Subject: Lunch box for our 2026 range

Hello,

We sell kitchenware to commuters, who keep bringing back boxes that stain, smell or crack. We want a rigid, single-compartment lunch box with a lid that lifts right off. We expect to sell 100,000 a year.

It must hold at least 800 ml to the brim. Shut, with everything that sticks out, it must fit a bag pocket of 205 x 145 x 70 mm. Empty, it should weigh no more than 450 g.

People carry curry in it, and bags fall over. Filled with water and laid on its end or upside down, it must not leak. Dropped full from 1 m, it may dent, but the lid must stay on. Opening or closing any fastening should take no more than 30 N from a finger. Someone will also force whatever opens the lid past the end of its travel, and 30 N at its tip must not bend anything. Allow for 3,000 openings.

It goes from a freezer at -30 °C to food at 100 °C, and through the dishwasher daily. It need not go in a microwave. Every surface that food touches must be cleanable with an ordinary brush, and anything soft must come off and go back by hand. All materials near food need EU and US food-contact approval.

Our aim is a factory cost of 6 euros, packed, with tooling spread over three years. We would sooner have fewer pieces than a clever mechanism.

The maker is a general housewares factory. It has injection and compression moulding, die casting, machining, presses of all sizes, wire and tube work, welding, riveting, polishing and coating, and the usual suppliers of stock and fasteners.

Please send us a design we can tool.

Regards,
Marta
Product buying

The designer's answer:

## What a bag that falls over asks for

On its end and full, the box puts 158 mm of water on the seal: 0.158 x 9.81 = 1.55 kPa. That is little pressure, but the seal must touch without a break all round. The hard cases are therefore an even squeeze, the drop, and rough hands on the fastenings. I size the fastenings for 30 N at the tip of an open lever, and their mounts for a 300 N pull toward the lid.

## Choosing the shell and the closure

| Question | Option | Verdict |
|---|---|---|
| Shell | Moulded plastic | Cheap and light, but it stains and holds smells, which is the complaint |
| | Glass, 3 mm | About 41,000 mm² x 3 mm x 2.5 g/cm³ = 310 g for the tub alone, and brittle in the drop |
| | Bare aluminium | Light, but dishwasher detergent attacks it |
| | **Stainless steel** | Chosen; no microwave is needed |
| Closure | Hinge and one latch | The hinge has no spring to take up errors in height, and it keeps the lid on the box |
| | Latches on the long sides | 118 + 2 x 11.8 = 142 mm wide, only 3 mm inside the pocket |
| | Latches on all four sides | A more even squeeze, but ten more pieces and four levers to work |
| | **A latch on each end** | Chosen; 183 mm long in a 205 mm pocket |

The cost aim settles two latches against four. The price is a lid that bows between them, so the lid needs a stiff edge and the seal needs travel.

## A tub without a seam

The tub is 159 x 118 mm outside the walls and 52.5 mm deep. It is deep drawn in one piece, so it has no joint to leak or trap food. Plan corners of 27 mm keep the depth to 1.9 corner radii, which suits drawing, and cost only about 3% of the floor area. The floor radius is 8 mm outside. Capacity is about 17,830 mm² x 51.9 mm, less 6 ml for the floor radius: 920 ml.

The two shells take about 72,000 mm² of sheet. At 0.61 mm that is 347 g; at 0.8 mm it would be 455 g, over the limit before any latch is added. The rim turns out into a flange and a 3 mm bead, which hides the cut edge.

## Keeping the squeeze where the lid bows

A hollow ridge, 6 mm wide and 6 mm above the lid's field, runs all round. It stiffens the lid and gives the latches something to hook over. Its outer edge turns outward, so with the seal off the underside is an open channel 4.8 mm wide that a brush can reach.

The silicone seal snaps 0.9 mm over that edge. A half-round rib of 0.8 mm radius lands on the flat of the flange and concentrates the load. Between lid edge and flange the seal is 4.0 mm high when free and 3.0 mm when shut, a squeeze of 25%. I estimate 0.45 mm, or 11%, halfway along the long sides. A lip reaching 4 mm into the mouth centres the lid.

## A latch that is its own spring

Each latch is a wire bail pulled down by a lever. The lever's pivot is 5 mm out from the wall, and the bail turns in a sleeve 10.5 mm below it. Shut, the sleeve is 14.6° past the line from the ridge through the pivot, so the bail's pull holds the lever against the wall. No safety catch or coil spring is needed, which serves the cost.

- **Pull:** about 140 N per bail, an estimate to be tested. The knees are formed 6° further than they sit, and their bending takes up tolerances.
- **Finger force:** the lever is 34.4 mm from pivot to tip, a ratio of 3.3. Shut, the pull passes 1.7 mm from the pivot, so release takes 140 x 1.7 / 34.4 = 7 N before friction.
- **Unhooking:** a quarter turn lifts the bail 10 mm. The crossbar hangs 4.5 mm below the top of the ridge, and the loose seal lifts the lid another 1 mm.

Riveting the latch to the wall would put holes below the water line. I weld it instead, at three points spread over 26 mm. A 300 N pull acting 5 mm out then adds only 300 x 5 / 26 = 58 N of peel.

## Materials and tools for 100,000 boxes

At this volume hard tools pay for every piece. One sheet gauge serves both shells, and one strip gauge both latch pressings.

| Piece | No. | Material | Process | What it asks of the shape |
|---|---|---|---|---|
| Body | 1 | 304 sheet, 0.61 mm | Deep draw, restrike, trim, curl, brush | Round corners, flat flange |
| Lid | 1 | 304 sheet, 0.61 mm | Draw, restrike, trim, polish | No undercut, shallow panel |
| Seal | 1 | Silicone, Shore A 50 | Compression mould, post-cure | Parting line off the rib |
| Latch base | 2 | 304 strip, 0.91 mm, quarter hard | Progressive die | Notches beside the bends |
| Lever | 2 | Same strip | Progressive die, tumble | Straight folds |
| Pivot rivet | 2 | 304 wire | Cold head, upset at assembly | Solid tail, shoulder |
| Bail sleeve | 2 | 304 tube, annealed | Cut, flare at assembly | Light flare |
| Bail | 2 | 301 spring wire, 2.3 mm | Wire former, stress relief | Straights between bends |

No finished parts are bought, only coil, wire, tube and silicone compound.

## Building it from the latch outward

1. Put the sleeve through the lever and flare both ends.
2. Set the base between the lever's cheeks, push the rivet through and upset its tail.
3. Hold the latch in a jig by its rivet, at a set height below the flange, and weld it to the tub. This height sets the squeeze. The upper weld is made with the lever shut, the other two with it raised.
4. Passivate tub and latches together.
5. Press the seal into the lid and set the lid on.
6. With the levers raised, spring the bails into their sleeves, then hook them over and close.
7. Test with water.

## Check against the brief

| Target | Verdict |
|---|---|
| Lid lifts right off, few pieces | Met for the lid, which has no hinge; 13 pieces in all, ten of them in the latches |
| 800 ml | Met: 920 ml |
| 205 x 145 x 70 mm | Met: 183 x 129 x 63 mm over the latches |
| 450 g | Met: 400 g |
| No leak | Not met with every tolerance loose; otherwise to be tested. I estimate 10 kPa at nominal sizes |
| 1 m drop | To be tested. The latches stand 6 mm beyond the rim and take an end-on fall |
| 30 N finger force | To be tested. I estimate 9 to 11 N to shut, and up to 27 N in the tightest box |
| 30 N on an open lever | To be tested, chiefly the thin wall at the welds |
| 3,000 openings | To be tested on the bails' knees |
| -30 to 100 °C, dishwasher | Suited by material; the seal's lasting set is to be tested |
| Cleaning | Met for the steel. The seal snaps 0.9 mm over the lid's edge; getting it off and back by hand is to be tried. Its 0.6 mm groove must be flexed open to clean. It is 0.9 mm deep, and the lid's 0.8 mm bend already rounds its mouth to 0.6 + 0.8 = 1.4 mm, so bristles of about 0.2 mm should reach the bottom; to be tried with an ordinary brush |
| Food contact | To be tested, with certificates for each grade |
| 6 euros | Not costed. Two latches, shared gauges and no separate springs serve it, but pieces, packing and tools, the last spread over 300,000 boxes, must be priced before release |

Weak spots, all still open:

- **Tolerance on squeeze.** A box 0.5 mm tight may reach 34% at the latches, and a loose one with an uneven rim may fall to 5% on the long sides. With every tolerance loose, and such a rim, it would leak. The water test must catch it. The limits on latch height and rim flatness must also be narrowed until the loosest box still seals, which may cost a closer jig and restrike.
- **Bails.** In a box more than about 0.5 mm tight, the knees may take a set. The limit on latch height must rule such boxes out, or the knees must be redrawn to flex further.
- **Latch mounts.** At 300 N the corners of the base's ears just reach yield, so there is no margin: they need thicker strip or a deeper root. The wall relies on being hardened by the draw; welding softens it again, so latches welded to drawn tubs must be pulled to 300 N, and the welds spread further apart if the wall yields.
- **Hanging bails.** With the lid off and the levers pressed shut, the bails hang about 4 mm below the floor. The levers are best left raised, but a box of hot food set down on loose wires can rock and spill. The latch must be redrawn so that its bail hangs clear of the table, and its lift over the ridge and its finger force checked again.

All four must be put right before release. Trial boxes must show the least squeeze that holds water, and the limits on latch height and rim flatness follow from it; the model below has none of these changes yet.

design.py (build123d, millimetres) builds the pieces and their assembly, and ends with product, the parts list, where each made piece names the folder of its shop programs. Its other words: bodies: what moves as one, the first standing still; joins: how the copies of a body hold; joints: a tree, each at 0 in the pose drawn; after: joints that move first; holds_by: the pair that keeps a setting, or hand, or load; loose: taken away before the rest moves; lifted: off the floor for this move; flexible: thin and springy; stops: copies that meet at the end of a range; order: each copy with the way it comes from, and how far; show: about six seconds of the product at work; set: formed after fitting; carries: the load of its use; yearly: how many are made in a year; spec: the ratings, loads, sizes and flows of such a product.

FILE: design.py
from math import copysign, cos, radians

from build123d import *


# Places in the rim's section and on the latch are (distance out from the wall, height).
SHEET, STRIP = 0.61, 0.91  # stock gauges of the shells and of the latch

# Body
LENGTH, WIDTH, HEIGHT = 159, 118, 52.5
CORNER_R, FLOOR_R, RIM, BEAD_R = 27, 8, 5.5, 1.5
FLANGE_R = 1.5  # under the flange
CURL = 305  # degrees: the bead is rolled shut against the underside of the flange

# Lid
RIDGE, RIDGE_R = Vector(0.5, 58), 3
FIELD_Z, FIELD_R = 55, 1.5
PANEL_L, PANEL_W, PANEL_R = 100, 64, 8
PANEL_RISE, PANEL_SLOPE, PANEL_BLEND = 1, 12, 5
EDGE, EDGE_R = Vector(4.4, 55.5), 0.8  # edge turned outward into the seal's groove, so that the ridge is open for washing

# Seal, of Shore A 50: its band covers the lid's edge, and has a seam near its foot
BAND_TOP, BAND_R, BAND_IN, SEAM_Z, SOLE_Z, SEAL_R = 58, 1.2, 0.2, 53.7, 52.7, 0.7
BACK_OUT, BACK_R, GRIP = 1.2, 2.4, 0.1  # the back presses on the ridge's inner wall and bears on its roof
RIB_AT, RIB_R = 2.3, 0.8  # half-round sealing rib on the flat of the flange
SQUEEZE = 1  # between lid and flange, drawn partly into each; the lid bows, so it is 1 at the latches and 0.45 between them
LIP_Z, LIP_W, LIP_PLAY = 48.5, 1.5, 0.4  # lip that centres the lid in the mouth

# Latch: shut, the sleeve is past the line from the ridge through the pivot, so the bail's pull holds the lever on the wall
PIVOT, SLEEVE = Vector(5, 40), Vector(4.9, 29.5)
PLAY, SNUG, ROOM = 0.2, 0.1, 0.3  # in running holes; in holes for what is set; beside each ear and round the wire
BASE_W, BASE_FOOT, BASE_R, EAR_R = 13, 26, 2.5, 4
BASE_TOP = 6
DIMPLE_D, DIMPLE_UP = 2, 3.5
DIMPLE_DEPTH = 0.4  # behind each dimple a projection stands so high, and melts into the wall
WELDS, WELD_PITCH = 3, 13  # one row of weld dimples
LOBE_R, CHEEK_SLOPE, WEB_TOP, WEB_LEAN = 4.2, 35, 0.5, 11
WEB_OFF = 6.8
FLARE_R, FLARE, TIP_L, TIP_R = 14, 35, 6, 5.7
RIVET_D, HEAD_D, HEAD_H, HEAD_RIM = 3, 5.4, 1.3, 0.4
TAIL_D, TAIL_LEAD, UPSET_D, UPSET_H = 2.2, 0.3, 3.4, 0.8  # the rivet's tail, upset over the far cheek, which lies on its shoulder
SLEEVE_D, COLLAR_SLOPE = 3.2, 37
COLLAR_L = 0.7

# Bail: its knees are bent further than they sit, so that the hook presses on the ridge
KNEE_PRELOAD = 6  # degrees, for a pull of about 140 N
WIRE_D, WIRE_R, KNEE_R, SHOULDER_R, CROOK_R = 2.3, 3.5, 4.5, 5, 4
KNEE, CROWN_L, NOSE_L, NOSE_SLOPE = Vector(11, 52), 7, 5.5, 55
FOOT_W, KNEE_W, HOOK_W, BAR_W = 22, 28, 25, 21
END_GAP = 4  # between the wire's ends inside the sleeve

FOLD = 2 * STRIP  # outside radius of the ears' and cheeks' bends
LEVER_W = BASE_W + 2 * (ROOM + STRIP)
BAIL_RADII = [r for way in (1, -1) for r in (WIRE_R, KNEE_R, SHOULDER_R, CROOK_R, WIRE_R)[::way]]
SLEEVE_WALL = (SLEEVE_D - WIRE_D - ROOM) / 2
END_WALL = Plane.XZ.shift_origin((LENGTH / 2, 0, 0))
OUTLINE = RectangleRounded(LENGTH, WIDTH, CORNER_R).wire()


def polar(length, angle):
    return Vector(length, 0).rotate(Axis.Z, angle)


def plan(out):
    """Length, width and corner radius at a distance out from the wall."""
    return LENGTH + 2 * out, WIDTH + 2 * out, CORNER_R + out


def make_body(flat_edge=0):
    """Drawn shell with a flange and a rolled bead; with flat_edge, as it is before rolling."""
    mid = SHEET / 2
    with BuildPart() as body:
        with BuildSketch(END_WALL):
            with BuildLine():
                flange = (RIM - BEAD_R + flat_edge, HEIGHT - mid)
                FilletPolyline((-FLOOR_R - mid, mid), (-mid, mid), (-mid, HEIGHT - mid), flange, radius=(FLOOR_R - mid, FLANGE_R + mid))
                if not flat_edge:
                    JernArc(flange, (1, 0), BEAD_R - mid, -CURL)
            trace(line_width=SHEET)
        sweep(path=OUTLINE)
        with BuildSketch():  # flat floor
            RectangleRounded(*plan(-FLOOR_R - mid))
        extrude(amount=SHEET)
    return body.part


def make_lid(flat_edge=0):
    """Ridge, sunken field and raised panel; with flat_edge, as it is before trimming."""
    mid = SHEET / 2
    field = RIDGE.X - RIDGE_R - FIELD_R
    with BuildPart() as lid:
        with BuildSketch(END_WALL):
            with BuildLine():
                foot = JernArc((field, FIELD_Z - mid), (1, 0), FIELD_R + mid, 90)
                wall = PolarLine(foot @ 1, RIDGE.Y - FIELD_Z - FIELD_R, 90)
                ridge = JernArc(wall @ 1, wall % 1, RIDGE_R - mid, -180)
                skirt = PolarLine(ridge @ 1, RIDGE.Y - EDGE.Y - EDGE_R - SHEET, -90)
                heel = JernArc(skirt @ 1, skirt % 1, EDGE_R + mid, 90)
                Line(heel @ 1, EDGE + (flat_edge, mid))
            trace(line_width=SHEET)
        sweep(path=OUTLINE)
        with BuildSketch(Plane.XY.offset(FIELD_Z)):
            RectangleRounded(*plan(field))
        extrude(amount=-SHEET)
        for z, mode in ((FIELD_Z, Mode.ADD), (FIELD_Z - SHEET, Mode.SUBTRACT)):
            with BuildSketch(Plane.XY.offset(z)):
                RectangleRounded(PANEL_L, PANEL_W, PANEL_R)
            extrude(amount=PANEL_RISE, taper=90 - PANEL_SLOPE, mode=mode)
        panel = lid.edges().filter_by(lambda e: abs(e.center().X) < PANEL_L / 2 + SHEET and abs(e.center().Y) < PANEL_W / 2 + SHEET)
        fillet(panel, PANEL_BLEND)
    return lid.part


def make_seal():
    """Ring whose band snaps over the lid's edge, and whose back stands in the ridge."""
    lift = SQUEEZE - (HEIGHT - SOLE_Z + RIB_R)
    seat, roof = EDGE.Y + lift, RIDGE.Y + RIDGE_R - SHEET
    inner, skirt, lip = RIDGE.X - RIDGE_R + SHEET - GRIP, RIDGE.X + RIDGE_R, -SHEET - LIP_PLAY
    corners = {(EDGE.X, seat): 0, (EDGE.X, seat + SHEET): 0, (skirt, seat + SHEET): EDGE_R, (skirt, BAND_TOP): 0,  # groove
               (RIM - BAND_IN, BAND_TOP): BAND_R, (RIM - BAND_IN, SEAM_Z + BAND_IN): 0, (RIM, SEAM_Z): 0, (RIM, SOLE_Z): SEAL_R,  # band
               (lip, SOLE_Z): SEAL_R, (lip, LIP_Z): SEAL_R, (lip - LIP_W, LIP_Z): SEAL_R,  # lip
               (inner, seat): 0, (inner, roof): BACK_R, (BACK_OUT, roof): SEAL_R, (BACK_OUT, seat): SEAL_R}  # back
    with BuildPart() as seal:
        with BuildSketch(END_WALL):
            with BuildLine():
                FilletPolyline(*corners, radius=corners.values(), close=True)
            make_face()
            with Locations((RIB_AT, SOLE_Z)):
                Circle(RIB_R)
        sweep(path=OUTLINE)
    return seal.part


def channel(back, tips, width):
    """Section of a strip folded to a U, from its outer face at x = back to its edges at x = tips."""
    x, y = back + copysign(STRIP / 2, tips - back), (width - STRIP) / 2
    with BuildSketch() as section:
        with BuildLine():
            FilletPolyline((tips, -y), (x, -y), (x, y), (tips, y), radius=FOLD - STRIP / 2)
        trace(line_width=STRIP)
    return section.sketch


def ear_outline():
    with BuildSketch() as ear:
        Rectangle(PIVOT.X, 2 * EAR_R, align=(Align.MIN, Align.CENTER))
        with Locations((PIVOT.X, 0)):
            Circle(EAR_R)
    return ear.sketch


def plate_outline():
    """The base's plate, with a relief notch under each ear."""
    neck = BASE_W - 2 * FOLD
    with BuildSketch() as plate:
        with Locations((0, -BASE_FOOT)):
            Rectangle(BASE_W, BASE_FOOT - EAR_R - STRIP, align=(Align.CENTER, Align.MIN))
        fillet(plate.vertices().group_by(Axis.Y)[0], BASE_R)
        fillet(plate.vertices().group_by(Axis.Y)[-1], STRIP)
        RectangleRounded(neck, 2 * BASE_TOP, STRIP)
        with Locations((0, -EAR_R - STRIP / 2)), GridLocations(neck, 0, 2, 1):
            Circle(STRIP / 2, mode=Mode.SUBTRACT)
    return plate.sketch


def dimples(x):
    """The row of weld dimples, as domes that stand toward the wall from x."""
    with BuildPart() as dome:
        with BuildSketch():
            with BuildLine():
                arc = TangentArc((x - DIMPLE_DEPTH, 0), (x, DIMPLE_D / 2), tangent=(0, 1))
                Polyline(arc @ 1, (x, 0), arc @ 0)
            make_face()
        revolve(axis=Axis.X)
    return [Pos(0, 0, DIMPLE_UP - BASE_FOOT + k * WELD_PITCH) * dome.part for k in range(WELDS)]


def make_latch_base():
    """Plate with two ears and a row of weld projections; its back is at x = 0, the ears' holes are at z = 0."""
    with BuildPart() as base:
        extrude(channel(0, PIVOT.X + EAR_R, BASE_W), amount=EAR_R, both=True)
        extrude(Plane.XZ * ear_outline(), amount=BASE_W, both=True, mode=Mode.INTERSECT)
        with BuildSketch(Plane.XZ), Locations((PIVOT.X, 0)):
            Circle((RIVET_D + PLAY) / 2)
        extrude(amount=BASE_W, both=True, mode=Mode.SUBTRACT)
        extrude(Plane.YZ * plate_outline(), amount=STRIP)
        add(dimples(STRIP), mode=Mode.SUBTRACT)
        add(dimples(0))
    return base.part


def cheek_outline(hole):
    """One lobe round the rivet, and one round the sleeve that lands on the wall and stops the lever."""
    sleeve, lobe = ((place - PIVOT).rotate(Axis.Z, WEB_LEAN) for place in (SLEEVE, Vector(LOBE_R, SLEEVE.Y)))
    heel = lobe + polar(LOBE_R, -90 - CHEEK_SLOPE)
    toe = heel + polar((WEB_OFF - FOLD - heel.X) / cos(radians(CHEEK_SLOPE)), -CHEEK_SLOPE)
    with BuildSketch() as cheek:
        Polygon((0, 0), lobe, heel, toe, (WEB_OFF, toe.Y), (WEB_OFF, -WEB_TOP), (LOBE_R / 2, -WEB_TOP), align=None)
        with Locations((0, 0), lobe):
            Circle(LOBE_R)
        with Locations(lobe / 2):
            Circle(lobe.length / 2 - LOBE_R, mode=Mode.SUBTRACT)
        Circle(hole / 2, mode=Mode.SUBTRACT)
        with Locations(sleeve):
            Circle((SLEEVE_D + SNUG) / 2, mode=Mode.SUBTRACT)
    return cheek.sketch


def make_lever():
    """Channel with two cheeks and a flared tongue; the rivet's axis is y, the web stands upright."""
    cheek = cheek_outline(TAIL_D + SNUG)
    toe = cheek.bounding_box().min.Y
    with BuildPart() as lever:
        extrude(channel(WEB_OFF, -LOBE_R, LEVER_W), amount=toe, both=True)
        extrude(Plane.XZ * cheek, amount=LEVER_W, both=True, mode=Mode.INTERSECT)
        with BuildSketch(Plane.XZ):  # the near cheek's hole is larger, for the rivet's shank
            Circle((RIVET_D + PLAY) / 2)
        extrude(amount=LEVER_W, mode=Mode.SUBTRACT)
        with BuildSketch(Plane.XZ):
            with BuildLine():
                root = PolarLine((WEB_OFF - STRIP / 2, toe), STRIP, -90)
                flare = JernArc(root @ 1, root % 1, FLARE_R, FLARE)
                PolarLine(flare @ 1, TIP_L, FLARE - 90)
            trace(line_width=STRIP)
        extrude(amount=LEVER_W / 2 - FOLD, both=True)
        tip = lever.faces().sort_by(Axis.Z)[0]
        fillet(tip.edges().sort_by(SortBy.LENGTH)[:2], TIP_R)
    return lever.part


def make_pivot_rivet(upset=True):
    """Shoulder rivet, its head below z = 0; without upset, as it is headed."""
    with BuildPart() as rivet:
        with BuildSketch(Plane.XZ):
            with BuildLine():
                dome = TangentArc((0, -HEAD_H), (HEAD_D / 2, -HEAD_RIM), tangent=(1, 0))
                Polyline(dome @ 1, (HEAD_D / 2, 0), (0, 0), dome @ 0)
            make_face()
        revolve(axis=Axis.Z)
        end = (UPSET_D, UPSET_H) if upset else (TAIL_D, UPSET_H * (UPSET_D / TAIL_D) ** 2)
        for d, length in ((RIVET_D, LEVER_W - STRIP), (TAIL_D, STRIP), end):
            with BuildSketch(rivet.faces().sort_by(Axis.Z)[-1]):
                Circle(d / 2)
            extrude(amount=length)
        chamfer(rivet.edges().sort_by(Axis.Z)[-1], TAIL_LEAD)
    return rivet.part


def make_bail_sleeve():
    """Tube with both ends flared outside the lever's cheeks."""
    mouth = Vector(SLEEVE_D - SLEEVE_WALL, LEVER_W) / 2
    collar = mouth + polar(COLLAR_L, 90 - COLLAR_SLOPE)
    with BuildPart() as sleeve:
        with BuildSketch(Plane.XZ):
            with BuildLine():
                FilletPolyline((collar.X, -collar.Y), (mouth.X, -mouth.Y), mouth, collar, radius=2 * SLEEVE_WALL)
            trace(line_width=SLEEVE_WALL)
        revolve(axis=Axis.Z)
    return sleeve.part


def bail_corners():
    """The wire's corners from end to end: foot, knee, shoulder, crook over the ridge, crossbar, and back."""
    crook = RIDGE + polar((RIDGE_R + WIRE_D / 2) / cos(radians(NOSE_SLOPE / 2)), 90 + NOSE_SLOPE / 2)
    side = [(SLEEVE, END_GAP), (SLEEVE, FOOT_W), (KNEE, KNEE_W), (crook + (CROWN_L, 0), HOOK_W),
            (crook, HOOK_W), (crook - polar(NOSE_L, NOSE_SLOPE), BAR_W)]
    return [Vector(p.X - SLEEVE.X, -way * width / 2, p.Y - SLEEVE.Y) for way in (1, -1) for p, width in side[::way]]


def make_bail():
    """Spring wire hook; its ends lie on the y axis."""
    with BuildPart() as bail:
        with BuildLine():
            wire = FilletPolyline(bail_corners(), radius=BAIL_RADII)
        with BuildSketch(wire ^ 0):
            Circle(WIRE_D / 2)
        sweep()
    return bail.part


if __name__ == "__main__":
    base, lever, rivet, sleeve, bail = make_latch_base(), make_lever(), make_pivot_rivet(), make_bail_sleeve(), make_bail()
    ends = [Rot(0, 0, turn) * Pos(LENGTH / 2, 0, 0) for turn in (0, 180)]
    assembly = Compound(children=[
        Location() * make_body(),  # Body-1
        Location() * make_lid(),  # Lid-1
        Location() * make_seal(),  # Seal-1
        *[end * Location((0, 0, PIVOT.Y)) * base for end in ends],  # Latch base
        *[end * Location((PIVOT.X, 0, PIVOT.Y), (0, WEB_LEAN, 0)) * lever for end in ends],  # Lever
        *[end * Location((PIVOT.X, -LEVER_W / 2, PIVOT.Y), (-90, 0, 0)) * rivet for end in ends],  # Pivot rivet
        *[end * Location((SLEEVE.X, 0, SLEEVE.Y), (-90, 0, 0)) * sleeve for end in ends],  # Bail sleeve
        *[end * Location((SLEEVE.X, 0, SLEEVE.Y)) * bail for end in ends],  # Bail
    ])

STEEL = {"material": "stainless steel 304", "finish": "polished stainless steel"}
SIDES = ((1, 1), (2, -1))  # each latch's number, and the way that it faces along x
LEVER_SWING, LEVER_OPEN, LID_LIFT = 142, 110, 50
BAIL_IN, BAIL_RAISED, BAIL_CLEAR, BAIL_OUT = -10.5, 75, 170, 175


def on_latch(way, place):
    return [way * (LENGTH / 2 + place.X), 0, place.Y]


def latches(lever, bail):
    return {f"{joint} {n}": angle for joint, angle in (("lever", lever), ("bail", bail)) for n, _ in SIDES}


UNHOOKED, CLEAR = latches(LEVER_OPEN, BAIL_RAISED), latches(LEVER_OPEN, BAIL_CLEAR)

product = {
    "name": "Stainless steel lunch box",
    "yearly": 100000,
    "pieces": {
        "Body": {"folder": "body", **STEEL, "finish": "brushed stainless steel"},
        "Lid": {"folder": "lid", **STEEL},
        "Seal": {"folder": "seal", "material": "silicone", "finish": "black silicone"},
        "Latch base": {"folder": "latch_base", **STEEL},  # quarter-hard strip, which yields at 515 MPa
        "Lever": {"folder": "lever", **STEEL},  # of the same quarter-hard strip
        "Pivot rivet": {"folder": "pivot_rivet", **STEEL, "set": True},
        "Bail sleeve": {"folder": "bail_sleeve", **STEEL, "set": True},
        "Bail": {"folder": "bail", **STEEL, "material": "stainless spring steel 301", "flexible": True},
    },
    "bodies": {
        "box": ["Body-1"],
        "lid": ["Lid-1", "Seal-1"],
        **{f"lever {n}": [f"Lever-{n}", f"Pivot rivet-{n}", f"Bail sleeve-{n}"] for n, _ in SIDES},
        **{f"bail {n}": [f"Bail-{n}"] for n, _ in SIDES},
    },
    "joins": [
        ["Seal-1", "Lid-1", "snap"],
        *[[f"Latch base-{n}", "Body-1", "weld"] for n, _ in SIDES],  # projection welds: the upper with the lever shut, the others with it raised
        *[[f"{rivet}-{n}", f"Lever-{n}", "stake"] for n, _ in SIDES for rivet in ("Pivot rivet", "Bail sleeve")],
    ],
    "joints": [
        # a lever is held by hand only while it is open; shut, the bail's pull holds it past centre on its stop
        *[{"name": f"lever {n}", "type": "hinge", "on": "box", "moves": f"lever {n}", "at": on_latch(way, PIVOT), "axis": [0, -way, 0],
           "range": [0, LEVER_SWING], "holds_by": "hand"} for n, way in SIDES],
        # unhooked, a bail swings freely; with the lid off and its lever shut, from the rim to the wall, where it hangs below the floor
        *[{"name": f"bail {n}", "type": "hinge", "on": f"lever {n}", "moves": f"bail {n}", "at": on_latch(way, SLEEVE), "axis": [0, way, 0],
           "range": [BAIL_IN, BAIL_OUT], "holds_by": "hand", "lifted": True} for n, way in SIDES],
        {"name": "lid", "type": "slide", "on": "box", "moves": "lid", "at": [0, 0, HEIGHT], "axis": [0, 0, 1],
         "range": [0, LID_LIFT], "after": CLEAR, "loose": True},
    ],
    "stops": [{"joint": f"{piece.lower()} {n}", "at": end, "between": [f"{piece}-{n}", stop]} for n, _ in SIDES for piece, end, stop in (
        ("Lever", 0, "Body-1"), ("Lever", LEVER_SWING, f"Latch base-{n}"), ("Bail", BAIL_IN, "Body-1"), ("Bail", BAIL_OUT, "Body-1"))],
    "order": [
        {"put": ["Body-1"]},
        # each latch is riveted on the bench and welded on whole, in a jig that holds its rivet at its height under the flange
        *[step for n, way in SIDES for step in (
            {"group": f"latch {n}", "steps": [{"put": [f"Lever-{n}"]},
                                              {"put": [f"Bail sleeve-{n}"], "from": [0, -way, 0], "travel": 20},
                                              {"put": [f"Latch base-{n}"], "from": [-way, 0, 0], "travel": 20},
                                              {"put": [f"Pivot rivet-{n}"], "from": [0, -way, 0], "travel": 20}]},
            {"put": [f"@latch {n}"], "from": [way, 0, 0], "travel": 20})],
        {"group": "lid", "steps": [{"put": ["Lid-1"]}, {"put": ["Seal-1"], "from": [0, 0, -1], "travel": 15}]},
        {"put": ["@lid"], "from": [0, 0, 1], "travel": 20},
        # with the lever raised, a bail's legs are spread and its ends are sprung into the sleeve one by one
        *[{"put": [f"Bail-{n}"], "from": [way, 0, 2], "travel": 40} for n, way in SIDES],
    ],
    "carries": [{"on": ["Body-1"], "newtons": 10}],  # a full box of food
    "spec": {"size": [183, 129, 63], "grams": 400, "use": "handheld, portable, dishwasher", "drop_mm": 1000, "celsius": [-30, 100],
             "loads": [load for n, way in SIDES for load in (
                 {"on": f"Latch base-{n}", "newtons": 300, "way": [0, 0, 1], "at": on_latch(way, PIVOT)},
                 {"joint": f"lever {n}", "newtons": 30})]},
    "show": [{"move": move, "seconds": 1} for move in (UNHOOKED, CLEAR, {"lid": LID_LIFT}, {"lid": 0}, UNHOOKED, latches(0, 0))],
}
